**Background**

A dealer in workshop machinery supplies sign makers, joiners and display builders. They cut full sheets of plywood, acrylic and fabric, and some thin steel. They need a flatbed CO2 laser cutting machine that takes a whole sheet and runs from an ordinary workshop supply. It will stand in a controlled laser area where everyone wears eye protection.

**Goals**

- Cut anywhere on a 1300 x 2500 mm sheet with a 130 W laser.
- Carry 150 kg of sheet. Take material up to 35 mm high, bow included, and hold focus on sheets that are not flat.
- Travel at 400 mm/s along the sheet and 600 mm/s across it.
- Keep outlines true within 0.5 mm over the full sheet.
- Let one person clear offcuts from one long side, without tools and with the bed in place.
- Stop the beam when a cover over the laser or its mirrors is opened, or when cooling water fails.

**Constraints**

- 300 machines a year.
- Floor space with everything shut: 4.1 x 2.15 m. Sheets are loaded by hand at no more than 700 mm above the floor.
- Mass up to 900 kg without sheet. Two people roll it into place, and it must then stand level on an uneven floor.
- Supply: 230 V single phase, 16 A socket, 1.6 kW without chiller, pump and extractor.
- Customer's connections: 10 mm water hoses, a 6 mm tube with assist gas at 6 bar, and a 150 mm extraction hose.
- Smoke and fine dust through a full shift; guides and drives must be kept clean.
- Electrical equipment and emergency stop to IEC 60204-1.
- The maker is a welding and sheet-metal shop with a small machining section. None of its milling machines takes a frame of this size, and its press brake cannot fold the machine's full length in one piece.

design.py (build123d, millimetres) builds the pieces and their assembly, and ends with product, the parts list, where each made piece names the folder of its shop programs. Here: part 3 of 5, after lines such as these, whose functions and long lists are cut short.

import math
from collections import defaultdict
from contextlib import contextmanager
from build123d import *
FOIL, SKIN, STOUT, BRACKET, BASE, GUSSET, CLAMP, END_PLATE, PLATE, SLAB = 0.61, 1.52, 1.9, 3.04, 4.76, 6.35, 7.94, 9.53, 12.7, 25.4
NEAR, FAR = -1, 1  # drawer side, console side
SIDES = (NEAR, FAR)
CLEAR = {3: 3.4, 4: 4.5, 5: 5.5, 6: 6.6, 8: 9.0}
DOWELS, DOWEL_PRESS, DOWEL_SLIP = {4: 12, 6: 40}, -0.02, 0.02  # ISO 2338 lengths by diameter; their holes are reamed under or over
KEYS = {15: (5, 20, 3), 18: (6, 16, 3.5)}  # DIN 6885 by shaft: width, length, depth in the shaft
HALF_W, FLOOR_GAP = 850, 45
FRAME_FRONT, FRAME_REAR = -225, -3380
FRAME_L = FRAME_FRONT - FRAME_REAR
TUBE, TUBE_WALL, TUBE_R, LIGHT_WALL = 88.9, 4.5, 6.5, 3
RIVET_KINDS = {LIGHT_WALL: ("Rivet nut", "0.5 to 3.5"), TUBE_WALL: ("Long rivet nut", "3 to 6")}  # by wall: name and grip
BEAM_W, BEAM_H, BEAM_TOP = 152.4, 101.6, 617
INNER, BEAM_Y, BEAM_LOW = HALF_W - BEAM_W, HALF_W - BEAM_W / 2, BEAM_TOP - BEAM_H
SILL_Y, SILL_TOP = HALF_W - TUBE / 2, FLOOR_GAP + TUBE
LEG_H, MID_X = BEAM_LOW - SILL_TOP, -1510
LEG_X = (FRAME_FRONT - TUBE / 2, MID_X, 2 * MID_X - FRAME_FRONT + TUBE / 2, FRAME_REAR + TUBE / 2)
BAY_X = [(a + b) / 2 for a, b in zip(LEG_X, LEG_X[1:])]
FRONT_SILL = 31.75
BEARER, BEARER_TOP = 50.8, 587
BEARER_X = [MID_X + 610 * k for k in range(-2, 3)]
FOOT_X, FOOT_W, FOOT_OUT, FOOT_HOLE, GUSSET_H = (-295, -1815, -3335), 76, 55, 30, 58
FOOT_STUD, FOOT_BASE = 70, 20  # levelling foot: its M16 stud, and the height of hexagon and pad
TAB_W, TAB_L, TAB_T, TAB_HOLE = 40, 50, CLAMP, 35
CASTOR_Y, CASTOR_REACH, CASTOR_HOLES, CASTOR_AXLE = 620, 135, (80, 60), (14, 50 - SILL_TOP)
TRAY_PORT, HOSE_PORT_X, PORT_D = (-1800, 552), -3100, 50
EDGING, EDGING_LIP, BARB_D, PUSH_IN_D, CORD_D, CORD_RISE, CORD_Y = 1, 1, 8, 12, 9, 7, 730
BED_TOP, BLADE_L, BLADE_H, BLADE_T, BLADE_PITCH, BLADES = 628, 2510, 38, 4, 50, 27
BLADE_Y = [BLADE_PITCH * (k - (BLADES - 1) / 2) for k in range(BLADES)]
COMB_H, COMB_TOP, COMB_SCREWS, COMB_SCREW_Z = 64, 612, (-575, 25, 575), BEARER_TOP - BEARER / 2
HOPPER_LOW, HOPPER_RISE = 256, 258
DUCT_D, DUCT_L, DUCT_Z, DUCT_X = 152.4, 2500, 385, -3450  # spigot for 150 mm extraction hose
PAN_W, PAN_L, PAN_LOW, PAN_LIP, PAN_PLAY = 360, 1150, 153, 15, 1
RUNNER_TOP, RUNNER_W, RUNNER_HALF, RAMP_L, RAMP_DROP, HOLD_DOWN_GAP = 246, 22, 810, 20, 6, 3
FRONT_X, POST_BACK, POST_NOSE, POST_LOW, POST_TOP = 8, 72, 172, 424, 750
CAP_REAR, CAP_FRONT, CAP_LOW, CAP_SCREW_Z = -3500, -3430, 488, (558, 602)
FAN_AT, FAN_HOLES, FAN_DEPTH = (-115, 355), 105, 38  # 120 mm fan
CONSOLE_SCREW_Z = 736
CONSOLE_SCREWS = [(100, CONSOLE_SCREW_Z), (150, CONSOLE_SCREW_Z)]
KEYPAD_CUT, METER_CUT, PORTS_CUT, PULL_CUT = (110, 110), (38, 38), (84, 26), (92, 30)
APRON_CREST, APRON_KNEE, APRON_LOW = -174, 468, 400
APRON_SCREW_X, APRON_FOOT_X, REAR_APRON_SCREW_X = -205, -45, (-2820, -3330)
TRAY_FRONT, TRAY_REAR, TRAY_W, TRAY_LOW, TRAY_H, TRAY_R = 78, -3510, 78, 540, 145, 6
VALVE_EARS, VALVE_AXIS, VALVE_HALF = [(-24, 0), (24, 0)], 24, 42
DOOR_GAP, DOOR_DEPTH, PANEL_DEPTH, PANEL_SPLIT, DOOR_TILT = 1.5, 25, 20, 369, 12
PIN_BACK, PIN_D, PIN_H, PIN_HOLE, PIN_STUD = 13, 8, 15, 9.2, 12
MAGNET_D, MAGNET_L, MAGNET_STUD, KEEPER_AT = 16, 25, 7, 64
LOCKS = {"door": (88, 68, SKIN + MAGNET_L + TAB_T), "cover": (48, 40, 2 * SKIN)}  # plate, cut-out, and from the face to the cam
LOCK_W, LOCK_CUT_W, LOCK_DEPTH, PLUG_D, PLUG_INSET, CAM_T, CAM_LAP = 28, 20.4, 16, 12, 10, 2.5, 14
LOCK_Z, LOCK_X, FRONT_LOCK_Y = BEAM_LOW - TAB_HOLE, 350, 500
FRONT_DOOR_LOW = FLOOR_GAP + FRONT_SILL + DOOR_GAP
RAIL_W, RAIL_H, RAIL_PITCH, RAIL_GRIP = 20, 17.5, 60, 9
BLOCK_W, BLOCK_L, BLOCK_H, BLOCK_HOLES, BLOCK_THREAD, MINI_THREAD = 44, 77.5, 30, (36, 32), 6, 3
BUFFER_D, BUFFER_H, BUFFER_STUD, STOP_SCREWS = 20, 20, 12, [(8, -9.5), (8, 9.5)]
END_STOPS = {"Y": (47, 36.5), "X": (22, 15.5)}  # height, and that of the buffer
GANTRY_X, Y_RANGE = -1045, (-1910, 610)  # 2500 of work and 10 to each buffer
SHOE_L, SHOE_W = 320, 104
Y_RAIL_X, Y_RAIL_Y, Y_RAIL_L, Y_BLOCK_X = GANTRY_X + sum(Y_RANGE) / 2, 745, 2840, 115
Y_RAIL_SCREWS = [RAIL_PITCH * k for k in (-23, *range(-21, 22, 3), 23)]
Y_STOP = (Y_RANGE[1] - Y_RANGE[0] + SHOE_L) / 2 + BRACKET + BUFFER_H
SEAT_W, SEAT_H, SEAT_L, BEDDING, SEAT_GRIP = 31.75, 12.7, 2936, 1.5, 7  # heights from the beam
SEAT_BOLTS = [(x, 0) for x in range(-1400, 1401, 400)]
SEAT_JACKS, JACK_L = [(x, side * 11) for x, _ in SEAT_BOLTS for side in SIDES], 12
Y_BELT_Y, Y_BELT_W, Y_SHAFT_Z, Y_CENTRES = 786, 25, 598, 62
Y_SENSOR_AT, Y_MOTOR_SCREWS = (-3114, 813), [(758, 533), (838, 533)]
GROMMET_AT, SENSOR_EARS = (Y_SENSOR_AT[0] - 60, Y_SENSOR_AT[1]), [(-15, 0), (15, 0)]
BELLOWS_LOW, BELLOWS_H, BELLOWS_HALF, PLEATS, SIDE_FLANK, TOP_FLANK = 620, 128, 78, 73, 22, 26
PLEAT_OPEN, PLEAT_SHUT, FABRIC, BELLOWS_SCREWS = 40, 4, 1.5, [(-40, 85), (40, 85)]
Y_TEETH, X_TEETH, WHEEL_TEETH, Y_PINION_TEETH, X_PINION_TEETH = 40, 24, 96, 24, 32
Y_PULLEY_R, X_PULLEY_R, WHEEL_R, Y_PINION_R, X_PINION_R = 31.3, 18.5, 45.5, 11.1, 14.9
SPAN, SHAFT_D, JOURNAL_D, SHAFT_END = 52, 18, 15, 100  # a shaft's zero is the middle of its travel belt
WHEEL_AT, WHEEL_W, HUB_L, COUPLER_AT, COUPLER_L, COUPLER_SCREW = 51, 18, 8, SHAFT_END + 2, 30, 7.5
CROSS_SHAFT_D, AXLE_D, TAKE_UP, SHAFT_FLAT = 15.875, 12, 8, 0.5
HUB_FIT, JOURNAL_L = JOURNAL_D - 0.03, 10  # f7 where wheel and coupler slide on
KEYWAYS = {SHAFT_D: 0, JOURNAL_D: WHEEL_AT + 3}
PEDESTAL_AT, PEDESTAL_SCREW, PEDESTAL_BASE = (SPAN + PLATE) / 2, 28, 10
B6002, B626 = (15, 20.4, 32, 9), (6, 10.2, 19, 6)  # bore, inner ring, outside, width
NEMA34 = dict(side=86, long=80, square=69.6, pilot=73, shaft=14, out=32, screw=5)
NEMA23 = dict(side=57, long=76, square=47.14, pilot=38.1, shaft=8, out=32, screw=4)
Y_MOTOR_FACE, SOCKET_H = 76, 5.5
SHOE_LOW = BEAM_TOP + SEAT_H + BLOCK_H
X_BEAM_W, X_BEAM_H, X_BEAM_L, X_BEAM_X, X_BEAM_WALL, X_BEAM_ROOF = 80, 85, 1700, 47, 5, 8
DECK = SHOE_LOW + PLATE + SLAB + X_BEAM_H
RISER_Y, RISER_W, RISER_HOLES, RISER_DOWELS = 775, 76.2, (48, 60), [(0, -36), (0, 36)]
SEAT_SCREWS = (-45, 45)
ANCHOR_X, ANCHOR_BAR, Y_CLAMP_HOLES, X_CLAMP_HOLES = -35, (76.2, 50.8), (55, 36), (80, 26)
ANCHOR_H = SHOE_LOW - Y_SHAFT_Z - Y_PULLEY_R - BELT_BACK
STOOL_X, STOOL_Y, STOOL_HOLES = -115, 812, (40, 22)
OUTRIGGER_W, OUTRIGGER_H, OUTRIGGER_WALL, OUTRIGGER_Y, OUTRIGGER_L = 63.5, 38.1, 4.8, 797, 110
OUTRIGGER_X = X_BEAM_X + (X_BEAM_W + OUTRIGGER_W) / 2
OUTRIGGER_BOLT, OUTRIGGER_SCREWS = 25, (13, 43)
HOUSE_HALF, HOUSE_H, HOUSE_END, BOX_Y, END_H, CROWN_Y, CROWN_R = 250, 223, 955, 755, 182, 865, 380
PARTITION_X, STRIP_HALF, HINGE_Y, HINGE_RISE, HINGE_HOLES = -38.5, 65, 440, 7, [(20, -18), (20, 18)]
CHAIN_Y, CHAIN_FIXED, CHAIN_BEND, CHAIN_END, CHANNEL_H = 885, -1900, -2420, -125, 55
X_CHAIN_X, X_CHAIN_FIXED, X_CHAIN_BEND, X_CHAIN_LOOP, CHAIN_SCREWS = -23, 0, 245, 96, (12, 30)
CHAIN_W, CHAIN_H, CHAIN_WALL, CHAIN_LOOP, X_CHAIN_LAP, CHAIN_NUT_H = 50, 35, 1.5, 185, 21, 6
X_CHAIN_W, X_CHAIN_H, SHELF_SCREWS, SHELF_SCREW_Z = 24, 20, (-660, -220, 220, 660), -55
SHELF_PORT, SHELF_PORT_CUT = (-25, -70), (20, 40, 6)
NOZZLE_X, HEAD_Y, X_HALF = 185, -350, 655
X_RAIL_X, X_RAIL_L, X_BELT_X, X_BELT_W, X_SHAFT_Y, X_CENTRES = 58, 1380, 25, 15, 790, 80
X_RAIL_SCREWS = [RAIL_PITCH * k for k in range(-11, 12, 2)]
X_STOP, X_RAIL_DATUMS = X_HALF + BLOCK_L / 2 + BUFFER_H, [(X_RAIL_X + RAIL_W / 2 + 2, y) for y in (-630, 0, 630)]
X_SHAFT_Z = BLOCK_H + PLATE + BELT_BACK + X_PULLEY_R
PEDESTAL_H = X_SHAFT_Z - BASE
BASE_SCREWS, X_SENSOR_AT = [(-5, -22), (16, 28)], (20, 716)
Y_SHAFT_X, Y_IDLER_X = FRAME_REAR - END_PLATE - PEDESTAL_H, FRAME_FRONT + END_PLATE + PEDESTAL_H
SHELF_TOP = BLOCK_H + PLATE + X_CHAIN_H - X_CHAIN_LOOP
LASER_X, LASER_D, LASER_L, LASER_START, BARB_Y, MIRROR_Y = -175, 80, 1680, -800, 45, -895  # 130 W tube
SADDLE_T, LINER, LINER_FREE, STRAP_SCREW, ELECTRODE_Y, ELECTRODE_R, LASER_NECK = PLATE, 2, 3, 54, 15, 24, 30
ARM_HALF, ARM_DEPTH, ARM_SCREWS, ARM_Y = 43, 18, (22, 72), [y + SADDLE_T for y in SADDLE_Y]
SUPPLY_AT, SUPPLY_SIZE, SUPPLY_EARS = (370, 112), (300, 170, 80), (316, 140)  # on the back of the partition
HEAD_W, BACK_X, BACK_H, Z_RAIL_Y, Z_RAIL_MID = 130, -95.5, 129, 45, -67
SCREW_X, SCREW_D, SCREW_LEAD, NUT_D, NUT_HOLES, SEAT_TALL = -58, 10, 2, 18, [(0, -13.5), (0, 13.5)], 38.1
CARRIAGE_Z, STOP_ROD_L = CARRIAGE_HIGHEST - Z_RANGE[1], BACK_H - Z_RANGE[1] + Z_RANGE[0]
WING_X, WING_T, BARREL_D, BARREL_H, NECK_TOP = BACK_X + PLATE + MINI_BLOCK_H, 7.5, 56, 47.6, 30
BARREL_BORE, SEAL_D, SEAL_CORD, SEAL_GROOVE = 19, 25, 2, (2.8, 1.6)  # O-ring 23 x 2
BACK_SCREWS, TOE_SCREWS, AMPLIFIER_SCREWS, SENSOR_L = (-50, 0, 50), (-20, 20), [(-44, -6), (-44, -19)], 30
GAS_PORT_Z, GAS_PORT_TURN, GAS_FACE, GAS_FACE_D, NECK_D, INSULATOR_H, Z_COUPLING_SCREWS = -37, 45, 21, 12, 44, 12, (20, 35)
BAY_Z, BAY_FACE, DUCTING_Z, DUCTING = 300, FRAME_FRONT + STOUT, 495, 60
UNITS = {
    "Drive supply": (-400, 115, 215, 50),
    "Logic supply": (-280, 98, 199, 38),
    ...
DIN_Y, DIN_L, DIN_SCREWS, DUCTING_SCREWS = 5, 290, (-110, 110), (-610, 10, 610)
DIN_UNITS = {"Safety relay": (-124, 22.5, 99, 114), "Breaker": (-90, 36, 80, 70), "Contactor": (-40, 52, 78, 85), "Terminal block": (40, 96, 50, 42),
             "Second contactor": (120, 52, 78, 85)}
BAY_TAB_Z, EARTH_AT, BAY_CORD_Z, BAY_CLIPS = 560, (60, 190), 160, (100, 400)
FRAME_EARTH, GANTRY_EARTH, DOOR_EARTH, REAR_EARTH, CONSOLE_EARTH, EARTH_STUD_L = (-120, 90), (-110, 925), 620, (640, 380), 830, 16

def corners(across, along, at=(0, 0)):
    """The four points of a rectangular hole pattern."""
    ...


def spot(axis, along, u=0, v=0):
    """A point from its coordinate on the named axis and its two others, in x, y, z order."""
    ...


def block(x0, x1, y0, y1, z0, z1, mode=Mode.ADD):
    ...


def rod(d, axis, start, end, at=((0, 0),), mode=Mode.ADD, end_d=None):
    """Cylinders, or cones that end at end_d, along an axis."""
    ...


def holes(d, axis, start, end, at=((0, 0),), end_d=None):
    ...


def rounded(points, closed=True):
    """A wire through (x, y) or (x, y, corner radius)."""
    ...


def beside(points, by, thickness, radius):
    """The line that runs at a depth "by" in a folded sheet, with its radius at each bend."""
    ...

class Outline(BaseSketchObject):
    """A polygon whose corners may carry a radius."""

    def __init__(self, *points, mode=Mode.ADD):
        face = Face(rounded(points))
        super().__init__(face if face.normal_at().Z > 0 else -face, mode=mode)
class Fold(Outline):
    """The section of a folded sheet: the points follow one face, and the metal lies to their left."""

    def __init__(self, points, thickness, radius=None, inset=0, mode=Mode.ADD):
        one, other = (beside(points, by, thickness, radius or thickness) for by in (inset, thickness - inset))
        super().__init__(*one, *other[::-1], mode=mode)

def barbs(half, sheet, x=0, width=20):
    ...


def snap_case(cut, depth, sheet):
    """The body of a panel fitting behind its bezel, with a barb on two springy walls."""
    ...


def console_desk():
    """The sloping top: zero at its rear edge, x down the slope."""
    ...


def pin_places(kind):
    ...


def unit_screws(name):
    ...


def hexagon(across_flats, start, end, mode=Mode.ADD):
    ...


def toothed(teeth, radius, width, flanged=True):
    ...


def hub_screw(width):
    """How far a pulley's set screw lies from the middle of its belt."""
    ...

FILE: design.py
def make_pulley(teeth, radius, width, bore):
    """On a drive shaft it has a key and a set screw; on a motor two set screws, one of them on the flat."""
    with BuildPart() as pulley:
        add(toothed(teeth, radius, width, teeth < WHEEL_TEETH))
        if teeth == WHEEL_TEETH:
            holes(2 * radius - 12, "z", 3, width)
            with PolarLocations(27, 6):
                Hole(8)
        rod(bore + 12, "z", 0 if teeth == WHEEL_TEETH else width / 2, width / 2 + HUB_L + 0.5)  # the hub stands beside the teeth
        holes(bore, "z", -width, 2 * width)
        holes(4, "y", 0, bore + 6, [(0, hub_screw(width))])
        if bore in KEYS:
            key, _, deep = KEYS[bore]
            block(-key / 2, key / 2, 0, deep - key - 0.3 - bore / 2, -width, 2 * width, Mode.SUBTRACT)
        else:
            holes(4, "x", 0, -bore - 6, [(0, hub_screw(width))])
    return pulley.part


def make_idler(teeth, radius, width):
    with BuildPart() as idler:
        add(toothed(teeth, radius, width))
        holes(16.06, "z", -width, width)
    return idler.part


def make_idler_hub(width):
    with BuildPart() as hub:
        rod(16, "z", -SPAN / 2, SPAN / 2)
        for side in SIDES:
            rod(20, "z", side * (width / 2 + 1.05), side * SPAN / 2)
        holes(AXLE_D, "z", -SPAN, SPAN)
    return hub.part


def make_belt(first, second, centres, width, back):
    """Lies on a pulley at zero and on another along x."""
    lean = math.asin((first - second) / centres)
    with BuildPart() as belt:
        with BuildSketch():
            for more, mode in ((back, Mode.ADD), (0, Mode.SUBTRACT)):
                a, b = (Vector(x + (r + more) * math.sin(lean), (r + more) * math.cos(lean)) for x, r in ((0, first), (centres, second)))
                with BuildLine():
                    Line(a, b)
                    ThreePointArc(b, (centres + second + more, 0), (b.X, -b.Y))
                    Line((b.X, -b.Y), (a.X, -a.Y))
                    ThreePointArc((a.X, -a.Y), (-first - more, 0), a)
                make_face(mode=mode)
        extrude(amount=width / 2, both=True)
    return belt.part


def make_coupler(d, length, bores):
    """Those of the cross shaft have two set screws at each end."""
    with BuildPart() as coupler:
        rod(d, "z", -length / 2, length / 2)
        for side, bore in zip(SIDES, bores):
            holes(bore, "z", (side - 1) * length, (side + 1) * length)
            holes(4, "y", 0, d, [(0, side * COUPLER_SCREW)])
            if JOURNAL_D in bores:
                holes(4, "x", 0, -d, [(0, side * COUPLER_SCREW)])
    return coupler.part


def make_ball_screw():
    """Bought with its ends ground k5 for the 626 bearings; drawn at the nominal size."""
    with BuildPart() as screw:
        rod(SCREW_D, "z", -BACK_H, 0)
        rod(B626[0], "z", -BACK_H - B626[3], 26)
    return screw.part


def make_ball_nut():
    with BuildPart() as nut:
        with BuildSketch():
            Circle(17.5)
            Rectangle(22, 40, mode=Mode.INTERSECT)
        extrude(amount=5)
        rod(NUT_D, "z", -23, 0)
        holes(SCREW_D + 0.06, "z", -23, 5)
        holes(CLEAR[4], "z", 0, 5, NUT_HOLES)
    return nut.part


def make_bellows(rear, front):
    """Pleated way cover along x; its spare pleats lie shut at the rear end, where they leave 109 clear between their folds."""
    length, free = front - rear, front - rear - 4
    wide = round((free - PLEATS * PLEAT_SHUT) / (PLEAT_OPEN - PLEAT_SHUT))
    pitches = [PLEAT_SHUT] * (PLEATS - wide) + [(free - (PLEATS - wide) * PLEAT_SHUT) / wide] * wide
    with BuildPart() as bellows:
        for k in range(2 * PLEATS + 1):
            side_fold, top_fold = (math.sqrt(flank**2 - pitches[k // 2] ** 2 / 4) if k % 2 else 0 for flank in (SIDE_FLANK, TOP_FLANK))
            half, top = BELLOWS_HALF - side_fold, BELLOWS_H - top_fold
            with BuildSketch(Plane.YZ.offset(2 + sum(pitches[j // 2] / 2 for j in range(k)))):
                Polygon((half, 0), (half, top), (-half, top), (-half, 0), (FABRIC - half, 0), (FABRIC - half, top - FABRIC), (half - FABRIC, top - FABRIC),
                        (half - FABRIC, 0), align=None)
        loft(ruled=True)
        for x in (0, length - 2):
            with BuildSketch(Plane.YZ.offset(x)):
                Outline((BELLOWS_HALF, 0), (BELLOWS_HALF, BELLOWS_H), (-BELLOWS_HALF, BELLOWS_H), (-BELLOWS_HALF, 0), (-59, 0), (-59, 66), (59, 66), (59, 0))
                with Locations(*BELLOWS_SCREWS):
                    Circle(CLEAR[3] / 2, mode=Mode.SUBTRACT)
            extrude(amount=2)
    return bellows.part


def chain_line(moving, bend, fixed, high, loop, rise):
    """The outside of a cable chain, from its moving end round the bend to its fixed end."""
    inside = loop / 2 - high - 1
    sag = [(moving - 110, rise, 400)] if rise > loop else []
    return [(moving, rise), *sag, (bend, loop, inside), (bend, 0, inside), (fixed, 0)]


def chain_nuts(line):
    """The fixed bracket has threaded inserts, and is screwed on from below."""
    return [(line[-1][0] - x, 0) for x in CHAIN_SCREWS]


def make_chain(line, width, high, pitch):
    """Links with side plates, pins and crossbars, drawn as one piece."""
    middle = rounded(beside(line, high / 2, high, 0), closed=False)
    stations = [(45 + pitch * k) / middle.length for k in range(1, int((middle.length - 90) / pitch))]
    links = [Location((p.X, 0, p.Y), (0, -math.degrees(math.atan2(t.Y, t.X)), 0)) for p, t in ((middle @ s, middle % s) for s in stations)]
    with BuildPart() as chain:
        with BuildSketch(Plane.XZ):
            Fold(line, high)
        extrude(amount=width / 2, both=True)
        with BuildSketch(Plane.XZ):
            Fold(line, high, inset=CHAIN_WALL)
        extrude(amount=width / 2 - CHAIN_WALL, both=True, mode=Mode.SUBTRACT)
        with Locations(*links):
            Box(0.6 * pitch, width - 6, high + 8, mode=Mode.SUBTRACT)
            for side in SIDES:
                rod(0.5 * high, "y", side * width / 2, side * (width / 2 + 0.8))
        for (end, _), z in ((line[0], line[0][1] - high), (line[-1], 0)):  # open end brackets
            block(end - 38, end, CHAIN_WALL - width / 2, width / 2 - CHAIN_WALL, z + CHAIN_WALL, z + high, Mode.SUBTRACT)
            holes(CLEAR[4], "z", z, z + CHAIN_WALL, [(end - x, 0) for x in CHAIN_SCREWS])
        rod(10, "z", 0, CHAIN_NUT_H, chain_nuts(line))
        holes(4, "z", 0, CHAIN_NUT_H, chain_nuts(line))
    return chain.part


# ======== Bought fittings

def make_castor_fork():
    with BuildPart() as fork:
        block(-50, 50, -40, 40, -4, 0)
        rod(64, "z", -20, -4)
        for side in SIDES:
            block(-22, 26, side * 18.1, side * 21, -96, -20)
        rod(10, "y", -21, 21, [CASTOR_AXLE])
        holes(CLEAR[8], "z", -4, 0, corners(*CASTOR_HOLES))
    return fork.part


def make_castor_wheel():
    with BuildPart() as wheel:
        rod(100, "y", -18, 18, [CASTOR_AXLE])
        holes(10.1, "y", -18, 18, [CASTOR_AXLE])
    return wheel.part


def make_levelling_foot():
    """Zero on top of its hexagon, where the stud begins."""
    with BuildPart() as foot:
        rod(16, "z", 0, FOOT_STUD)
        hexagon(24, -FOOT_BASE / 2, 0)
        rod(50, "z", -FOOT_BASE, -FOOT_BASE / 2)
    return foot.part


def make_hinge_leaf(moving, hole=4):
    way = 1 if moving else -1
    with BuildPart() as leaf:
        block(way * (HINGE_RISE + 0.5), way * 30, -30, 30, -HINGE_RISE, -2)
        for start, end in [(-11.9, 11.9)] if moving else [(-30, -12), (12, 30)]:
            rod(2 * HINGE_RISE, "y", start, end)
            block(0, way * 10, start, end, 1 - HINGE_RISE, -2)
        rod(5.1 if moving else 5, "y", -12, 12, mode=Mode.SUBTRACT if moving else Mode.ADD)
        holes(hole, "z", -HINGE_RISE, -2, [(way * x, y) for x, y in HINGE_HOLES])
    return leaf.part


def make_flush_pull():
    with BuildPart() as pull:
        snap_case(PULL_CUT, 13, SKIN)
        with BuildSketch():
            RectangleRounded(PULL_CUT[0] + 14, PULL_CUT[1] + 10, 3)
            Rectangle(PULL_CUT[0] - 3.4, PULL_CUT[1] - 3.4, mode=Mode.SUBTRACT)
        extrude(amount=2)
        block(-PULL_CUT[0] / 2, PULL_CUT[0] / 2, 6, PULL_CUT[1] / 2, 0, 2)  # finger lip
    return pull.part


def make_lock(kind):
    """Case of a keyed cam lock with a finger recess; it is hooked into its cut-out cam first, and snaps home."""
    plate, cut, grip = LOCKS[kind]
    end, half, plug = cut / 2 - 0.2, LOCK_CUT_W / 2 - 0.2, [(cut / 2 - PLUG_INSET, 0)]
    heel, wall = (4 if kind == "door" else 17) - end, cut / 2 - 2 * PLUG_INSET
    with BuildPart() as case:
        with BuildSketch():
            RectangleRounded(plate, LOCK_W, 2)
        extrude(amount=3)
        with BuildSketch(Plane.XZ):
            Outline((-end, 0), (-end, -SKIN), (heel, -LOCK_DEPTH), (end, -LOCK_DEPTH), (end, 0))
        extrude(amount=half, both=True)
        barbs(half, SKIN, (wall - end) / 2 + 3, cut / 4)
        with BuildSketch(Plane.XZ):
            Outline((7 - end, 3), (7 - end, 0), (2 - end, 0), (2 - end, -1), (heel + 1.5, 1.5 - LOCK_DEPTH), (wall, 1.5 - LOCK_DEPTH), (wall, 3))
        extrude(amount=half - 1.5, both=True, mode=Mode.SUBTRACT)
        rod(PLUG_D + 6, "z", -max(grip, LOCK_DEPTH), 0, plug)
        holes(PLUG_D + 0.1, "z", -grip - LOCK_DEPTH, 3, plug)
    return case.part


def make_lock_plug(kind):
    """Key cylinder and cam, drawn locked; a quarter turn of the key swings the cam clear."""
    plate, cut, grip = LOCKS[kind]
    x, back, tip, crank = cut / 2 - PLUG_INSET, -max(grip, LOCK_DEPTH), plate / 2 + CAM_LAP, plate / 2 + 5
    with BuildPart() as plug:
        rod(PLUG_D + 4, "z", 3, 4.5, [(x, 0)])
        rod(PLUG_D, "z", back, 3, [(x, 0)])
        block(x - 0.7, x + 0.7, -4, 4, -10, 4.5, Mode.SUBTRACT)
        with BuildSketch(Plane.XZ):
            Fold([(tip, -grip), *[(crank, -grip), (crank, back)] * (grip < LOCK_DEPTH), (x - 8, back)], CAM_T, 1)
        extrude(amount=7, both=True)
    return plug.part


def make_door_pin():
    """Its collar carries the door at its height, and its taper lets the door be tilted and lifted off."""
    top = DOOR_GAP + PIN_H
    with BuildPart() as pin:
        rod(5, "z", -PIN_STUD, 0)
        rod(13, "z", 0, DOOR_GAP)
        rod(PIN_D, "z", DOOR_GAP, DOOR_GAP + 2)
        rod(PIN_D, "z", DOOR_GAP + 2, top, end_d=5)
        hexagon(2.5, top - 3, top, Mode.SUBTRACT)
    return pin.part


def make_door_magnet():
    with BuildPart() as magnet:
        rod(MAGNET_D, "z", 0, MAGNET_L)
        rod(6, "z", -MAGNET_STUD, 0)
    return magnet.part


def make_fan():
    with BuildPart() as fan:
        with BuildSketch():
            RectangleRounded(120, 120, 6)
            Circle(57, mode=Mode.SUBTRACT)
            Circle(24)
        extrude(amount=-FAN_DEPTH)
        with Locations((0, 0, 1.5 - FAN_DEPTH)):
            with PolarLocations(40, 4):
                Box(38, 6, 3)
        with Locations((0, 0, -17)):
            with PolarLocations(37, 7):
                Box(34, 1.5, 28, rotation=(40, 0, 0))
        holes(4.4, "z", -FAN_DEPTH, 0, corners(FAN_HOLES, FAN_HOLES))
    return fan.part


def make_fan_guard():
    with BuildPart() as guard:
        with BuildSketch():
            RectangleRounded(126, 126, 7)
            for radius in range(57, 14, -7):
                Circle(radius, mode=Mode.SUBTRACT)
                Circle(radius - 3.5)
            for angle in (45, 135):
                Rectangle(118, 4, rotation=angle)
        extrude(amount=8)
        holes(CLEAR[4], "z", 0, 8, corners(FAN_HOLES, FAN_HOLES))
        holes(8.5, "z", 4, 8, corners(FAN_HOLES, FAN_HOLES))
    return guard.part


def make_laser_tube():
    """Zero at the output mirror; the water enters under the far, high-voltage end."""
    with BuildPart() as tube:
        rod(LASER_NECK, "y", 0, LASER_L)
        rod(LASER_D, "y", 110, LASER_L - 110)
        rod(LASER_D, "y", 110, 70, end_d=LASER_NECK)
        rod(LASER_D, "y", LASER_L - 110, LASER_L - 70, end_d=LASER_NECK)
        rod(BARB_D, "z", 0, 30, [(0, BARB_Y)])
        rod(BARB_D, "z", 0, -30, [(0, LASER_L - BARB_Y)])
        rod(4, "x", 0, ELECTRODE_R, [(ELECTRODE_Y, 0), (LASER_L - ELECTRODE_Y, 0)])  # cathode and anode
    return tube.part


def make_anode_boot():
    """Pushed down its lead over the anode, and sealed to the glass with silicone; zero on the tube's axis."""
    with BuildPart() as boot:
        rod(24, "x", 0, ELECTRODE_R + 6)
        rod(24, "x", ELECTRODE_R + 6, ELECTRODE_R + 16, end_d=12)
        holes(LASER_NECK, "y", -ELECTRODE_Y, ELECTRODE_Y)
        holes(4, "x", 0, ELECTRODE_R)
        holes(6, "x", ELECTRODE_R, ELECTRODE_R + 16)
    return boot.part


def make_tube_liner():
    """Sponge, drawn at its free thickness: the strap squeezes it by a third."""
    with BuildPart() as liner:
        rod(LASER_D + 2 * LINER, "z", -SADDLE_T / 2, SADDLE_T / 2)
        holes(LASER_D + 2 * (LINER - LINER_FREE), "z", -SADDLE_T, SADDLE_T)
        block(-LASER_D, LASER_D, -1, LASER_D, -SADDLE_T, SADDLE_T, Mode.SUBTRACT)
    return liner.part


def make_lens_seal():
    with BuildPart() as seal:
        Torus(SEAL_D / 2, SEAL_CORD / 2)
    return seal.part


def make_grommet():
    with BuildPart() as grommet:
        rod(12, "z", -TUBE_WALL, 0)
        rod(17, "z", 0, 2)
        rod(14, "z", -TUBE_WALL, -TUBE_WALL - 2, end_d=11)
        holes(6, "z", -TUBE_WALL - 2, 2)
    return grommet.part


def make_edging(sheet, cut=None, ends_at=None):
    """Rubber U-strip round a cable port, which is round unless its cut is given."""
    with BuildPart() as strip:
        for grow, start, high, mode in ((EDGING_LIP, 0, EDGING, Mode.ADD), (0, 0, -sheet, Mode.ADD), (EDGING_LIP, -sheet, -EDGING, Mode.ADD),
                                        (-EDGING, EDGING, -sheet - 2 * EDGING, Mode.SUBTRACT)):
            with BuildSketch(Plane.XY.offset(start)):
                if cut:
                    RectangleRounded(cut[0] + 2 * grow, cut[1] + 2 * grow, cut[2] + grow)
                else:
                    Circle(PORT_D / 2 + grow)
            extrude(amount=high, mode=mode)
        if ends_at:
            block(-PORT_D, PORT_D, -PORT_D, ends_at, -PORT_D, PORT_D, Mode.SUBTRACT)
    return strip.part


def make_lid_pad():
    with BuildPart() as pad:
        rod(10, "z", 0, -1.5, end_d=8.4)
    return pad.part


def make_cord_clip():
    with BuildPart() as clip:
        block(-8, 8, -12, 12, 0, 2)
        rod(CORD_D + 3, "x", -4, 4, [(0, CORD_RISE)])
        holes(CORD_D, "x", -4, 4, [(0, CORD_RISE)])
        block(-4, 4, -3, 3, CORD_RISE, CORD_RISE + CORD_D, Mode.SUBTRACT)
    return clip.part


def make_tie_mount():
    with BuildPart() as mount:
        with BuildSketch():
            RectangleRounded(25, 25, 2)
        extrude(amount=1.5)
        block(-5, 5, -5, 5, 1.5, 5)
        block(-2.5, 2.5, -5, 5, 1.5, 3.5, Mode.SUBTRACT)
    return mount.part


def make_hose_clip():
    """Drawn in one with the end of the hose that it squeezes onto the barb."""
    with BuildPart() as clip:
        rod(12, "z", 0, 7)
        for side in SIDES:
            block(side * 1.5, side * 2.5, 5, 10, 1.5, 5.5)
        holes(BARB_D, "z", 0, 7)
    return clip.part


def make_insulator():
    with BuildPart() as ring:
        rod(20, "z", 0, 5)
        rod(32, "z", -INSULATOR_H, 0)
        holes(11, "z", -INSULATOR_H, 5)
    return ring.part


def make_gas_elbow():
    """Zero on its sealing face; the socket points along +y."""
    with BuildPart() as elbow:
        rod(5, "z", -5, 0)
        hexagon(9, 0, 7)
        block(-4.5, 4.5, -4.5, 4.5, 7, 19)
        rod(11, "y", 2, 20, [(0, 14)])
        holes(2.5, "z", -5, 14)
        holes(4, "y", -1.5, 20, [(0, 14)])
    return elbow.part


def make_union(port_d):
    """Its ports are barbs for the water hose, or push-in sockets for the 6 mm gas tube."""
    with BuildPart() as union:
        hexagon(21, 0, 6)
        rod(16, "z", -12, 0)
        rod(port_d, "z", -32, 28)
        holes(6, "z", -32, 28)
    return union.part


def make_gland():
    with BuildPart() as gland:
        hexagon(21, 0, 14)
        rod(20, "z", 14, 22, end_d=14)
        rod(16, "z", -10, 0)
        holes(CORD_D, "z", -10, 22)
    return gland.part


def make_mains_plug():
    with BuildPart() as plug:
        rod(20, "x", 0, -30, end_d=50)
        rod(50, "x", -30, -90)
        rod(43, "x", -90, -126)  # IEC 60309 shroud
        holes(38, "x", -92, -126)
        rod(5, "x", -92, -122, [(-9, 5), (9, 5), (0, -10)])
    return plug.part


def make_inline_unit(port_d):
    """Flow switch with barbs, or gas valve with push-in sockets; its passage lies along y."""
    with BuildPart() as unit:
        block(-30, 30, -10, 10, 0, 2)
        block(-16, 16, -25, 25, 0, 48)
        rod(port_d, "y", -VALVE_HALF, VALVE_HALF, [(0, VALVE_AXIS)])
        holes(6, "y", -VALVE_HALF, VALVE_HALF, [(0, VALVE_AXIS)])
        holes(CLEAR[4], "z", 0, 2, VALVE_EARS)
    return unit.part


# ======== Bought electrics

def make_home_sensor():
    with BuildPart() as sensor:
        block(-20, 20, -9, 9, 0, 4)
        block(-9, 9, -9, 9, 0, 26)
        holes(CLEAR[4], "z", 0, 4, SENSOR_EARS)
    return sensor.part


def make_amplifier():
    with BuildPart() as case:
        block(-17, 17, -22, 14, 0, 20)
        holes(CLEAR[3], "z", 0, 20, [(0, z + SLAB / 2) for _, z in AMPLIFIER_SCREWS])
    return case.part

def make_unit(name):
    """A cased supply, driver or controller: two ears, vents, and plug-in terminals along the top."""
    y, width, high, depth = UNITS[name]
    ears = [(u - y, v - BAY_Z) for u, v in unit_screws(name)]
    with BuildPart() as unit:
        block(-width / 2, width / 2, -high / 2 - 14, high / 2 + 14, 0, 2)
        block(-width / 2, width / 2, -high / 2, high / 2, 0, depth)
        block(-width / 2, width / 2, high / 2 - 14, high / 2, 28, depth + 1, Mode.SUBTRACT)
        with Locations((0, -8, depth)):
            with GridLocations(8, 0, int(width / 8) - 1, 1):
                Box(3, 0.55 * high, 4, mode=Mode.SUBTRACT)
        with Locations((0, high / 2 - 7, 28)):
            with GridLocations(10, 0, int(width / 10), 1):
                Cylinder(2.2, 4, mode=Mode.SUBTRACT)
        holes(CLEAR[4], "z", 0, 2, ears)
    return unit.part


def make_tube_supply():
    """Mains, control and cathode terminals are at its -x end; the anode's lead is potted in at the other."""
    long, high, depth = SUPPLY_SIZE
    with BuildPart() as unit:
        block(-long / 2 - 16, long / 2 + 16, -high / 2, high / 2, 0, 2)
        block(-long / 2, long / 2, -high / 2, high / 2, 0, depth)
        with Locations(*[(0, side * high / 2, depth / 2) for side in SIDES]):
            with GridLocations(12, 0, 21, 1):
                Box(5, 4, 0.6 * depth, mode=Mode.SUBTRACT)
        holes(CLEAR[5], "z", 0, 2, corners(*SUPPLY_EARS))
    return unit.part


def make_din_rail():
    with BuildPart() as rail:
        with BuildSketch(Plane.YZ):  # EN 60715, 35 x 7.5
            half = [(13.5, 0), (13.5, 6.5), (17.5, 6.5), (17.5, 7.5), (12.5, 7.5), (12.5, 1)]
            Outline(*half, *[(-y, z) for y, z in half[::-1]])
        extrude(amount=DIN_L / 2, both=True)
        holes(CLEAR[4], "z", 0, 1, [(x, 0) for x in DIN_SCREWS])
    return rail.part


def make_din_unit(name):
    _, width, high, depth = DIN_UNITS[name]
    with BuildPart() as unit:
        block(-width / 2, width / 2, -high / 2, high / 2, 7.5, 0.7 * depth)
        block(-width / 2, width / 2, -0.28 * high, 0.28 * high, 7.5, depth)
        for side in SIDES:  # claws behind the rail's lips
            block(-width / 2, width / 2, side * 17.5, side * 19, 4.5, 7.5)
            block(-width / 2, width / 2, side * 17, side * 19, 4.5, 6.45)
    return unit.part


def make_wiring_duct():
    with BuildPart() as duct:
        block(-670, 670, -DUCTING / 2, DUCTING / 2, 0, 45)
        block(-670, 670, 1.5 - DUCTING / 2, DUCTING / 2 - 1.5, 2, 45, Mode.SUBTRACT)
        with Locations((0, 0, 28)):
            with GridLocations(20, 0, 65, 1):
                Box(12, DUCTING, 40, mode=Mode.SUBTRACT)
        holes(CLEAR[4], "z", 0, 2, [(x, 0) for x in DUCTING_SCREWS])
    return duct.part


def bezel(cut, depth):
    with BuildPart() as case:
        snap_case(cut, depth, STOUT)
        with BuildSketch():
            RectangleRounded(cut[0] + 10, cut[1] + 10, 4)
        extrude(amount=3)
    return case.part


def make_keypad():
    with BuildPart() as keypad:
        add(bezel(KEYPAD_CUT, 25))
        block(-48, 5, -48, 22, 2, 3, Mode.SUBTRACT)  # display
        with Locations((32, 0, 3)):
            with GridLocations(16, 20, 3, 5):
                Box(11, 14, 1.6)
        with Locations((-22, 40, 3)):
            with GridLocations(18, 0, 3, 1):
                Box(11, 14, 1.6)
    return keypad.part


def make_meter():
    with BuildPart() as meter:
        add(bezel(METER_CUT, 30))
        block(-20, 8, -20, 20, 3, 7)
    return meter.part


def make_data_ports():
    with BuildPart() as ports:
        add(bezel(PORTS_CUT, 25))
        for x, high in ((-27, 6), (0, 11), (27, 13)):  # USB A, USB B, RJ45
            block(x - high / 2, x + high / 2, -7, 7, 0, 3, Mode.SUBTRACT)
    return ports.part


def make_pilot_device(head, high):
    """Stop button, start button or key switch for a 22 mm hole."""
    with BuildPart() as device:
        rod(22, "z", -12, 0)
        rod(20, "z", -42, -12)
        rod(29, "z", 0, 5)
        rod(18, "z", 5, high)
        rod(head, "z", 0.55 * high, 0.85 * high)
        rod(head, "z", 0.85 * high, high, end_d=0.7 * head)
    return device.part


# ======== Putting it together
# Set screws, and the screws of drives, guides, stops and head, go in with medium threadlocker.

UP, DOWN, FORE, AFT, HITHER, YON = (0, 0, 1), (0, 0, -1), (1, 0, 0), (-1, 0, 0), (0, -1, 0), (0, 1, 0)
places, bodies, joins, benches, carrying = defaultdict(list), defaultdict(list), [], [[]], ["frame"]


def across(side):
    return (0, side, 0)


def facing(point, z, x=None):
    """The place at a point whose z axis, and x axis if it matters, point the given ways."""
    return Plane(point, x_dir=x, z_dir=z).location


def axis_of(place, way=UP):
    return [round(v, 6) for v in (place * Pos(*way)).position - place.position]


def stand(name, place, body=None):
    """Enters one more copy of a piece, and gives its name."""
    places[name].append(place)
    copy = f"{name}-{len(places[name])}"
    bodies[body or carrying[-1]].append(copy)
    return copy


def step(names, way=UP, travel=60, **how):
    first = not benches[-1] or "in_place" in how or "path" in how
    benches[-1].append({"put": names, **({} if first else {"from": list(way), "travel": travel}), **how})
    return names


def put(name, place, way=None, travel=60, body=None, **how):
    """One copy in a step of its own; it comes along its own z axis unless a way is given."""
    return step([stand(name, place, body)], way or axis_of(place), travel, **how)[0]


def put_all(name, frame, points, travel=30, body=None):
    """Copies at points of a face, all in one step along the face's normal."""
    return step([stand(name, frame * Pos(*at), body) for at in points], axis_of(frame), travel)


def screws(size, frame, points, body=None, kind="Screw"):
    return put_all(f"{kind} {size}", frame, points, int(size.split("x")[1]) + 8, body)


def buttons(size, frame, points, body=None):
    return screws(size, frame, points, body, "Button screw")


def set_screw(shaft, z, shaft_d, body):
    return put("Set screw", shaft * facing((0, shaft_d / 2 + 6, z), YON), travel=12, body=body)


def set_screw_pair(hub, z, shaft_d, body, flat=0):
    set_screw(hub, z, shaft_d - 2 * flat, body)
    set_screw(hub * Rot(0, 0, 90), z, shaft_d, body)


def fit_key(shaft, d, body):
    put(f"Key {KEYS[d][0]}", shaft * facing((0, KEYS[d][2] - d / 2, KEYWAYS[d]), HITHER, UP), travel=10, body=body)


def join(kind, copy, *others):
    joins.extend([copy, other, kind] for other in others)
    return copy


def weld(copy, *others):
    """MIG fillets on the tubes, stitched TIG seams on sheet."""
    return join("weld", copy, *others)


def behind(face, points, depth):
    """The same points on the far side of what lies under a face."""
    return face * facing((0, 0, -depth), DOWN, FORE), [(x, -y) for x, y in points]


def clinch(sheet, d, face, points, thickness=STOUT):
    join("press", sheet, *put_all(f"Clinch nut M{d}", *behind(face, points, thickness), 8))


def rivet_nuts(tube, d, face, points, wall=TUBE_WALL):
    join("crimp", tube, *put_all(f"{RIVET_KINDS[wall][0]} M{d}", face, points, 20))


def dowels(host, d, face, points, deep=7):
    join("press", host, *put_all(f"Dowel pin {d}x{DOWELS[d]}", face * Pos(0, 0, -deep), points, 15))


def earth_stud(sheet, face, thickness):
    """The stud and a 20 mm spot round it are masked from the powder; washer and nut go on after coating."""
    join("press", sheet, put("Earth stud", face * Pos(0, 0, -thickness), travel=20))
    return face


def earth_nut(face):
    put("Toothed washer", face, travel=20)
    put("Nut M5", face * Pos(0, 0, 0.6), travel=20)


@contextmanager
def bench(name, way=UP, travel=100, **how):
    """What is built aside, and then goes in as one."""
    benches.append([])
    yield
    steps = benches.pop()
    benches[-1].append({"group": name, "steps": steps})
    step(["@" + name], way, travel, **how)


@contextmanager
def riding(body):
    carrying.append(body)
    yield
    carrying.pop()


def copies(name, shape):
    return [place * shape for place in places[name]]


SIDE_NAME = {NEAR: "Near", FAR: "Far"}
GANTRY = Pos(GANTRY_X, 0, DECK)
HEAD = GANTRY * Pos(NOZZLE_X, HEAD_Y, BLOCK_H)
FOCUS = HEAD * Pos(0, 0, CARRIAGE_Z)
NOZZLE = FOCUS * Pos(0, 0, -SLAB - BARREL_H - INSULATOR_H)
GAS_ELBOW = FOCUS * Rot(0, 0, GAS_PORT_TURN) * facing((GAS_FACE, 0, GAS_PORT_Z - SLAB), FORE, YON)
BAY = facing((BAY_FACE, 0, 0), FORE, YON)
DESK = Pos(0, BEAM_Y, 0) * console_desk()
FRAME_STUD = facing(spot("y", INNER, *FRAME_EARTH), HITHER)
TUBE_SUPPLY = GANTRY * facing((PARTITION_X - SKIN, *SUPPLY_AT), AFT, YON)
Y_SHAFTS = {side: facing((Y_SHAFT_X, side * Y_BELT_Y, Y_SHAFT_Z), across(-side), (0, 0, side)) for side in SIDES}
Y_IDLERS = {side: facing((Y_IDLER_X, side * Y_BELT_Y, Y_SHAFT_Z), across(-side), (0, 0, -side)) for side in SIDES}
X_SHAFT, X_IDLER = (GANTRY * facing((X_BELT_X, side * X_SHAFT_Y, X_SHAFT_Z), FORE, YON) for side in (FAR, NEAR))
Y_MOTOR = facing((Y_SHAFT_X, Y_BELT_Y - Y_MOTOR_FACE, Y_SHAFT_Z - Y_CENTRES), YON, DOWN)
X_MOTOR = X_SHAFT * Pos(X_CENTRES, 0, SPAN / 2)
HINGES = {edge: GANTRY * Pos(edge * STRIP_HALF, 0, HOUSE_H + HINGE_RISE) * Rot(0, 0, 90 - 90 * edge) for edge in SIDES}
Y_CHAIN_LINE = chain_line(GANTRY_X + CHAIN_END, CHAIN_BEND, CHAIN_FIXED, CHAIN_H, CHAIN_LOOP, DECK - CHANNEL_H - TRAY_LOW + CHAIN_H)
X_CHAIN_LINE = chain_line(X_CHAIN_LAP - HEAD_Y, -X_CHAIN_BEND, -X_CHAIN_FIXED, X_CHAIN_H, X_CHAIN_LOOP, X_CHAIN_LOOP)
BELLOWS_ENDS = {"Front": (GANTRY_X + SHOE_L / 2 + BRACKET, POST_BACK), "Rear": (CAP_FRONT, GANTRY_X - SHOE_L / 2 - BRACKET)}


def flank(side, x, z):
    """A place on the outside of the frame, z outward and y up."""
    return facing((x, side * HALF_W, z), across(side), (-side, 0, 0))


def doors():
    """Piece, place, spread of the locks and their height for each door."""
    low = SILL_TOP + DOOR_GAP
    return [*[("Upper panel", flank(NEAR, x, PANEL_SPLIT), LOCK_X, LOCK_Z - PANEL_SPLIT) for x in BAY_X[:2]],
            *[("Side door", flank(FAR, x, low), LOCK_X, LOCK_Z - low) for x in BAY_X[:2]],
            *[("Small door", flank(side, BAY_X[2], low), 0, LOCK_Z - low) for side in SIDES],
            ("Front door", facing((FRONT_X, 0, FRONT_DOOR_LOW), FORE, YON), FRONT_LOCK_Y, APRON_LOW - TAB_HOLE - FRONT_DOOR_LOW)]


def panel_pins(x):
    """The top of a lower panel, and the places of the upper panel's pins on it."""
    return Pos(x, PIN_BACK - HALF_W, PANEL_SPLIT - DOOR_GAP), [(along, 0) for along, _ in pin_places("side")]


def locks(place, spread, high):
    return [place * Pos(x, high, 0) for x in sorted({-spread, spread})]


def keeper(lock):
    """The face of the tab beside a door's lock: the magnet stands on it, and the cam turns in behind it."""
    return lock * Pos(KEEPER_AT, 0, -SKIN - MAGNET_L)


def fit_lock(kind, sheet, place):
    name, edge = f"{kind.capitalize()} lock", place * Pos(LOCKS[kind][0] / 2, 0, 0)
    case, _ = step([stand(name, place), stand(name + " plug", place)], axis_of(place), turn={"at": list(edge.position), "axis": axis_of(place, YON), "angle": 125})
    join("snap", case, sheet)


def console_screws(side, out):
    return facing((0, BEAM_Y + side * (BEAM_W / 2 + out), 0), across(side), (-side, 0, 0)), [(-side * x, z) for x, z in CONSOLE_SCREWS]


def fit_post_cheek(side, which, way):
    name, place = f"{SIDE_NAME[side]} post {which} cheek", Pos(0, side * BEAM_Y + way * (BEAM_W - STOUT) / 2, 0)
    if side == NEAR:
        return put(name, place, across(way))
    with bench(name.lower(), across(way)):
        cheek = put(name, place)
        clinch(cheek, 4, *console_screws(way, 0))
        if which == "inner":
            earth_stud(cheek, FRAME_STUD, STOUT)
    return cheek


def weld_frame():
    sills, legs, beams = {}, {}, {}
    sills[NEAR] = put("Near sill", Pos(FRAME_FRONT, -SILL_Y, SILL_TOP - TUBE / 2))
    members = [weld(put("Cross member", Pos(x, 0, SILL_TOP - TUBE / 2), travel=100), sills[NEAR]) for x in LEG_X]
    sills[FAR] = weld(put("Far sill", Pos(FRAME_FRONT, SILL_Y, SILL_TOP - TUBE / 2), YON), *members)
    for side in SIDES:
        legs[side] = [weld(put("Leg" if x > LEG_X[3] else "Rear leg", Pos(x, side * SILL_Y, SILL_TOP)), sills[side]) for x in LEG_X]
        beams[side] = weld(put(f"{SIDE_NAME[side]} side beam", Pos(FRAME_FRONT, side * BEAM_Y, BEAM_TOP - BEAM_H / 2)), *legs[side])
        ends = [weld(put("Beam end plate", facing((x, side * BEAM_Y, 0), (side, 0, 0), across(side)), way), beams[side])
                for x, way in ((FRAME_FRONT + END_PLATE / 2, FORE), (FRAME_REAR - END_PLATE / 2, AFT))]
        weld(put("Belt tunnel", Pos(FRAME_FRONT + END_PLATE, side * Y_BELT_Y, Y_SHAFT_Z - Y_PULLEY_R), FORE, FRAME_L + 40), *ends)
        for x in FOOT_X:
            foot = Pos(x, side * HALF_W, FLOOR_GAP) * Rot(0, 0, 90 - 90 * side)
            plate = weld(put("Foot plate", foot, across(side)), sills[side])
            for edge in SIDES:
                weld(put("Foot gusset", foot * Pos(edge * (FOOT_W - GUSSET) / 2, 0, PLATE), across(side)), plate, sills[side])
        for member, x, way in ((members[k], LEG_X[k], way) for k, way in ((0, -1), (1, -1), (3, 1))):
            weld(put("Castor plate", Pos(x + way * CASTOR_REACH, side * CASTOR_Y, SILL_TOP) * Rot(0, 0, 90 - 90 * way)), member)
        for x in REAR_APRON_SCREW_X:
            weld(beams[side], put("Weld tab", facing((x, side * INNER, BEAM_TOP - STOUT), UP, (side, 0, 0))))
        weld(put("Weld tab", facing((FRAME_FRONT, side * INNER, BAY_TAB_Z), FORE, (0, 0, -side))), beams[side])
    weld(put("Sensor pad", Pos(*Y_SENSOR_AT, BEAM_TOP)), beams[FAR])
    for _, place, spread, high in doors()[:-1]:
        for lock in locks(place, spread, high):
            weld(beams[round(axis_of(place)[1])], put("Weld tab", keeper(lock) * Pos(0, TAB_HOLE, 0)))
    for x in BAY_X[:2]:
        for edge in SIDES:
            turn, web = Rot(0, 0, 90 - 90 * edge), x + edge * (PAN_W / 2 + PAN_PLAY)
            runner = weld(put("Drawer runner", Pos(web, 0, SILL_TOP) * turn), *sills.values())
            weld(put("Drawer hold-down", Pos(web + edge * RUNNER_W, PAN_L / 2 - RUNNER_HALF, RUNNER_TOP) * turn), runner)
    pierced = []
    for x in BAY_X[:2]:
        mouth = Pos(x, 0, HOPPER_LOW)
        flanks = [weld(put("Hopper side", mouth * Rot(0, 0, 90 - 90 * side), travel=400), beams[side]) for side in SIDES]
        for turn in (-90, 90):
            plain = x == BAY_X[0] and turn < 0
            end = weld(put("Hopper end" if plain else "Hopper duct end", mouth * Rot(0, 0, turn), DOWN, 8), *flanks)
            pierced += [] if plain else [end]
    weld(put("Fume duct", Pos(DUCT_X, 0, DUCT_Z), AFT, DUCT_L), *pierced)
    for x in BEARER_X:
        weld(put("Bed bearer", Pos(x, 0, BEARER_TOP - BEARER / 2), travel=120), *beams.values())
    for k, x in enumerate(BAY_X[:2]):
        with bench(f"lower panel {k + 1}", HITHER):
            panel = put("Lower panel", flank(NEAR, x, SILL_TOP))
            clinch(panel, 5, *panel_pins(x), SKIN)
        weld(panel, sills[NEAR], *legs[NEAR][k:k + 2])
    inner_cheeks = []
    for side in SIDES:
        name, post = SIDE_NAME[side] + " post", Pos(0, side * BEAM_Y, 0)
        with bench(name, FORE, 320):
            front = put(name + " front", post)
            if side == FAR:
                clinch(front, 4, facing((POST_NOSE, BEAM_Y, CONSOLE_SCREW_Z), FORE), [(0, 0)])
            outer, inner = (weld(fit_post_cheek(side, which, way), front) for which, way in (("outer", side), ("inner", -side)))
            weld(put("Bellows seat", post * Pos(POST_BACK + BRACKET / 2, 0, BELLOWS_LOW), AFT), outer, inner)
            weld(put("Post deck", post * facing((0, 0, BEAM_TOP - STOUT / 2), (0, 0, side), FORE), AFT, 300), outer, inner)
            for x, z in ((APRON_FOOT_X, APRON_LOW + STOUT + TAB_T), (APRON_SCREW_X, BEAM_TOP - STOUT)):
                weld(put("Weld tab", facing((x, side * INNER, z), UP, (side, 0, 0)), across(-side)), inner)
        weld(outer, beams[side])
        inner_cheeks.append(weld(inner, beams[side]))
    weld(put("Front sill", Pos(FRONT_X - FRONT_SILL / 2, 0, FLOOR_GAP + FRONT_SILL / 2), FORE), *inner_cheeks)


def fit_end_stops(axis, rail, reach):
    high, buffer_z = END_STOPS[axis]
    for end in SIDES:
        stop = rail * Rot(0, 0, 90 - 90 * end) * Pos(reach, 0, 0)
        with bench(f"end stop {len(places['Buffer']) + 1}"):
            put(f"{axis} end stop", stop)
            put("Buffer", stop * facing((0, 0, buffer_z), AFT), travel=20)
        screws(f"M5x{high + 8}", stop * Pos(0, 0, high), STOP_SCREWS)


def line_ports():
    for side in SIDES:
        put("Tray port edging", flank(side, *TRAY_PORT), in_place="wound")
        put("Hose port edging", facing((HOSE_PORT_X, side * Y_RAIL_Y, BEAM_LOW), DOWN), in_place="wound")
    put("Console port edging", Pos((POST_BACK + POST_NOSE) / 2, BEAM_Y, POST_TOP), in_place="wound")
    for k, runner in enumerate(places["Drawer runner"]):
        join("glue", put("Cord clip", Pos((runner * Pos(13, 0, 0)).position.X, CORD_Y, RUNNER_TOP), travel=20), f"Drawer runner-{k + 1}")
    earth_nut(FRAME_STUD)


def fit_rail_seat(side):
    """Both seats are set level and in one plane within 0.05, jacks against bolts; the resin is then injected, and takes up the frame's weld distortion."""
    beam = Pos(Y_RAIL_X, side * Y_RAIL_Y, BEAM_TOP)
    with bench(f"{SIDE_NAME[side]} rail seat"):
        seat = put("Rail seat", beam)
        screws(f"M5x{JACK_L}", beam * Pos(0, 0, JACK_L), SEAT_JACKS, kind="Jack screw")
    screws("M5x14", beam * Pos(0, 0, SEAT_GRIP), SEAT_BOLTS)
    join("glue", put("Seat bedding", beam, in_place="poured"), seat, f"{SIDE_NAME[side]} side beam-1")
    return beam * Pos(0, 0, SEAT_H)


def fit_bed_and_rails():
    for plate in places["Foot plate"]:
        put("Levelling foot", plate * Pos(0, FOOT_HOLE, 0), DOWN, FOOT_STUD + 20)
        put("Lock nut M16", plate * Pos(0, FOOT_HOLE, PLATE), travel=FOOT_STUD)
    for plate in places["Castor plate"]:
        step([stand("Castor fork", plate), stand("Castor wheel", plate)], DOWN)
        screws("M8x16", plate * facing((0, 0, -4), DOWN, FORE), corners(*CASTOR_HOLES))
    for k, x in enumerate(BEARER_X):
        face, points = facing((x + BEARER / 2, 0, COMB_SCREW_Z), FORE, YON), [(y, 0) for y in COMB_SCREWS]
        rivet_nuts(f"Bed bearer-{k + 1}", 6, face, points, LIGHT_WALL)
        put("Blade comb", Pos(x + BEARER / 2, 0, COMB_TOP), travel=80)
        buttons("M6x16", face * Pos(0, 0, BRACKET), points)
    for blade in put_all("Bed blade", Pos(MID_X, 0, BED_TOP - BLADE_H), [(0, y) for y in BLADE_Y]):
        join("rests", blade, "Blade comb-1", "Blade comb-3", "Blade comb-5")
    for side in SIDES:
        rail = fit_rail_seat(side)
        put("Y rail", rail)
        screws("M5x18", rail * Pos(0, 0, RAIL_GRIP), [(x, 0) for x in Y_RAIL_SCREWS])
        for end in (1, -1):
            put("Rail block", rail * Pos(GANTRY_X + end * Y_BLOCK_X - Y_RAIL_X, 0, 0), AFT, 2140 + end * Y_BLOCK_X, "gantry")
        fit_end_stops("Y", rail, Y_STOP)
    put("Grommet", Pos(*GROMMET_AT, BEAM_TOP))
    sensor = Pos(*Y_SENSOR_AT, BEAM_TOP + PLATE)
    put("Home sensor", sensor)
    screws("M4x10", sensor * Pos(0, 0, 4), SENSOR_EARS)


def pedestal_screws(frame):
    put_all("Screw M5x18", frame * facing((0, PEDESTAL_BASE - PEDESTAL_H, 0), YON, FORE), corners(2 * PEDESTAL_SCREW, 2 * PEDESTAL_AT), 110)


def fit_shaft(name, frame, pulley, belt_width, body, with_wheel, way):
    with bench(name, way):
        shaft = put("Drive shaft", frame, body=body)
        fit_key(frame, SHAFT_D, body)
        put(pulley, frame, travel=110, body=body)
        set_screw(frame, hub_screw(belt_width + 2), SHAFT_D, body)
        for end in (frame, frame * Rot(0, 180, 0)):
            seat = end * Pos(0, 0, SPAN / 2)
            inner, outer = step([stand("Bearing 6002 inner", seat, body), stand("Bearing 6002 outer", seat)], axis_of(end))
            join("press", inner, shaft)
            join("press", put("Bearing pedestal", end * Pos(0, 0, PEDESTAL_AT) * Rot(0, 180, 0), axis_of(end)), outer)
        if with_wheel:
            fit_key(frame, JOURNAL_D, body)
            put("Reduction wheel", frame * Pos(0, 0, WHEEL_AT), body=body)
            set_screw(frame, WHEEL_AT + hub_screw(WHEEL_W), HUB_FIT, body)
    pedestal_screws(frame)


def fit_idler(axis, frame, turn, body):
    """turn: how far the axle's jack screws are turned from the frame's y axis."""
    with bench(body):
        put("Idler axle", frame * Rot(0, 0, turn))
        step([stand(f"{axis} idler hub", frame), stand(f"{axis} idler", frame, body)], axis_of(frame), 80)
        for end in SIDES:
            put(f"{axis} idler cheek", frame * Pos(0, 0, end * PEDESTAL_AT), axis_of(frame, (0, 0, end)))
    pedestal_screws(frame)
    screws("M5x25", frame * Rot(0, 0, turn) * facing((0, 20, 0), YON, UP), [(end * PEDESTAL_AT, 0) for end in SIDES])


def fit_y_drive():
    """Each travel belt is pushed through its tunnel, and later tensioned to 300 N, at which it sags 4.5 of the 9.5 that it has there."""
    couplers = {side: Y_SHAFTS[side] * Pos(0, 0, COUPLER_AT) * Rot(0, 0, -90 * (side == FAR)) for side in SIDES}
    with bench("Y motor", AFT):
        put("Y motor bracket", Pos(Y_MOTOR.position))
        step([stand("Y stator", Y_MOTOR), stand("Y rotor", Y_MOTOR, "Y rotor")], HITHER)
        buttons("M5x12", Y_MOTOR * Pos(0, 0, BASE), corners(NEMA34["square"], NEMA34["square"]))
        pinion = Y_MOTOR * Pos(0, 0, Y_MOTOR_FACE - WHEEL_AT) * Rot(0, 180, 0)
    screws("M6x14", facing((FRAME_REAR - END_PLATE - BASE, 0, 0), AFT, HITHER), [(-y, z) for y, z in Y_MOTOR_SCREWS])
    put("Y pinion", pinion, YON, 30, "Y rotor")
    set_screw_pair(pinion, hub_screw(WHEEL_W), NEMA34["shaft"], "Y rotor", SHAFT_FLAT)
    for side in SIDES:
        fit_shaft(f"{SIDE_NAME[side]} Y shaft", Y_SHAFTS[side], "Y pulley", Y_BELT_W, "Y shaft", side == FAR, YON if side == FAR else AFT)
        fit_idler("Y", Y_IDLERS[side], 0, f"{SIDE_NAME[side]} idler")
        if side == NEAR:
            with bench("cross shaft", YON, 20):
                put("Cross shaft", facing((Y_SHAFT_X, 0, Y_SHAFT_Z), YON), body="Y shaft")
                for end in SIDES:
                    put("Shaft coupler", couplers[end], across(end), body="Y shaft")
    put("Y reduction belt", facing((Y_SHAFTS[FAR] * Pos(0, 0, WHEEL_AT)).position, YON, DOWN), in_place="threaded")
    for side in SIDES:
        for end in SIDES:
            set_screw_pair(couplers[side], end * COUPLER_SCREW, HUB_FIT if end < 0 else CROSS_SHAFT_D, "Y shaft")
        put("Y belt", facing(Y_SHAFTS[side].position, YON, FORE), in_place="threaded")


def fit_gantry_frame():
    """The X beam is squared to the Y rails about its inboard dowels before its eight bolts are tightened."""
    shoe_top = SHOE_LOW + PLATE
    for side in SIDES:
        anchor = Pos(GANTRY_X + ANCHOR_X, side * Y_BELT_Y, SHOE_LOW - ANCHOR_H)
        put("Y belt clamp", anchor, path=[[0, 0, -4], [0, side * 100, 0]])
        put("Belt anchor", anchor)
        shoe = put("Gantry shoe", facing((GANTRY_X, side * BEAM_Y, SHOE_LOW + PLATE / 2), (0, 0, side), FORE), UP)
        screws("M5x18", Pos(GANTRY_X, side * Y_RAIL_Y, shoe_top), [at for end in SIDES for at in corners(*BLOCK_HOLES, (end * Y_BLOCK_X, 0))])
        screws("M5x50", anchor * Pos(0, 0, ANCHOR_H + PLATE), corners(*Y_CLAMP_HOLES))
        for end in SIDES:
            face = GANTRY_X + end * SHOE_L / 2
            put("Bellows seat", Pos(face + end * BRACKET / 2, side * BEAM_Y, BELLOWS_LOW), (end, 0, 0))
            buttons("M5x10", facing((face + end * BRACKET, side * BEAM_Y, SHOE_LOW + PLATE / 2), (end, 0, 0), YON), [(y, 0) for y in SEAT_SCREWS])
        stool = Pos(GANTRY_X + STOOL_X, side * STOOL_Y, shoe_top) * Rot(0, 0, 90 - 90 * side)
        with bench(f"{SIDE_NAME[side]} stool"):
            clinch(put("Housing stool", stool), 5, stool * Pos(0, 0, SLAB + X_BEAM_H), [(end * STOOL_HOLES[0] / 2, STOOL_HOLES[1]) for end in SIDES], BRACKET)
        screws("M6x14", stool * Pos(0, 0, BRACKET), [(end * STOOL_HOLES[0] / 2, -STOOL_HOLES[1]) for end in SIDES])
        riser = Pos(GANTRY_X + X_BEAM_X, side * RISER_Y, shoe_top) * Rot(0, 0, 90 - 90 * side)
        dowels(shoe, 6, riser, RISER_DOWELS, 9)
        put("Beam riser", riser)
    beam = GANTRY * Pos(X_BEAM_X, 0, 0)
    with bench("X beam"):
        dowels(put("X beam", beam), 4, GANTRY, X_RAIL_DATUMS, 8.5)  # the rail is pushed against these
        for y in ARM_Y:
            put("Tube arm", GANTRY * Pos(0, y, 0), DOWN)
            screws("M5x25", *behind(GANTRY, [(x, y) for x in ARM_SCREWS], X_BEAM_H + ARM_DEPTH))
    put_all("Screw M6x40", beam * Pos(0, 0, X_BEAM_WALL - X_BEAM_H), [at for side in SIDES for at in corners(*RISER_HOLES, (0, side * RISER_Y))], 125)
    for side in SIDES:
        put("Outrigger", GANTRY * Pos(OUTRIGGER_X, side * OUTRIGGER_Y, -OUTRIGGER_H / 2))
        put_all("Screw M5x14", beam * facing((X_BEAM_W / 2 + OUTRIGGER_WALL, side * OUTRIGGER_Y, -OUTRIGGER_H / 2), FORE, YON),
                [(end * OUTRIGGER_BOLT, 0) for end in SIDES], 80)
    put("Chain shelf", beam * Pos(-X_BEAM_W / 2, 0, 0))
    buttons("M4x8", beam * facing((-X_BEAM_W / 2 - STOUT, 0, SHELF_SCREW_Z), AFT, YON), [(y, 0) for y in SHELF_SCREWS])
    put("Shelf port edging", GANTRY * Pos(*SHELF_PORT, SHELF_TOP), in_place="wound")


def fit_x_drive():
    rail = GANTRY * Pos(X_RAIL_X, 0, 0) * Rot(0, 0, 90)
    put("X rail", rail)
    screws("M5x18", rail * Pos(0, 0, RAIL_GRIP), [(x, 0) for x in X_RAIL_SCREWS])
    put("Rail block", rail * Pos(HEAD_Y, 0, 0), HITHER, 400, "carriage")
    fit_end_stops("X", rail, X_STOP)
    sensor = GANTRY * Pos(*X_SENSOR_AT, 0) * Rot(0, 0, 90)
    put("Home sensor", sensor)
    screws("M4x10", sensor * Pos(0, 0, 4), SENSOR_EARS)
    put("X drive base", GANTRY * Pos(X_BELT_X, X_SHAFT_Y, 0))
    put("X idler base", GANTRY * facing((X_BELT_X, -X_SHAFT_Y, BASE), DOWN, FORE), UP)
    screws("M5x14", GANTRY * Pos(X_BELT_X, 0, BASE), [(x, side * (X_SHAFT_Y + y)) for side in SIDES for x, y in BASE_SCREWS])
    step([stand("X stator", X_MOTOR), stand("X rotor", X_MOTOR, "X rotor")], AFT)
    buttons("M4x12", X_MOTOR * Pos(0, 0, BASE), corners(NEMA23["square"], NEMA23["square"]))
    pinion = X_SHAFT * Pos(X_CENTRES, 0, WHEEL_AT) * Rot(0, 180, 0)
    put("X pinion", pinion, FORE, body="X rotor")
    set_screw_pair(pinion, hub_screw(WHEEL_W), NEMA23["shaft"], "X rotor", SHAFT_FLAT)
    fit_shaft("X shaft", X_SHAFT, "X pulley", X_BELT_W, "X shaft", True, UP)
    fit_idler("X", X_IDLER, 90, "X idler")
    put("X reduction belt", X_SHAFT * Pos(0, 0, WHEEL_AT), in_place="threaded")


def fit_optic(name, seat, thickness):
    put(name, seat, travel=20)
    put("Optic ring", seat * Pos(0, 0, thickness), travel=20)
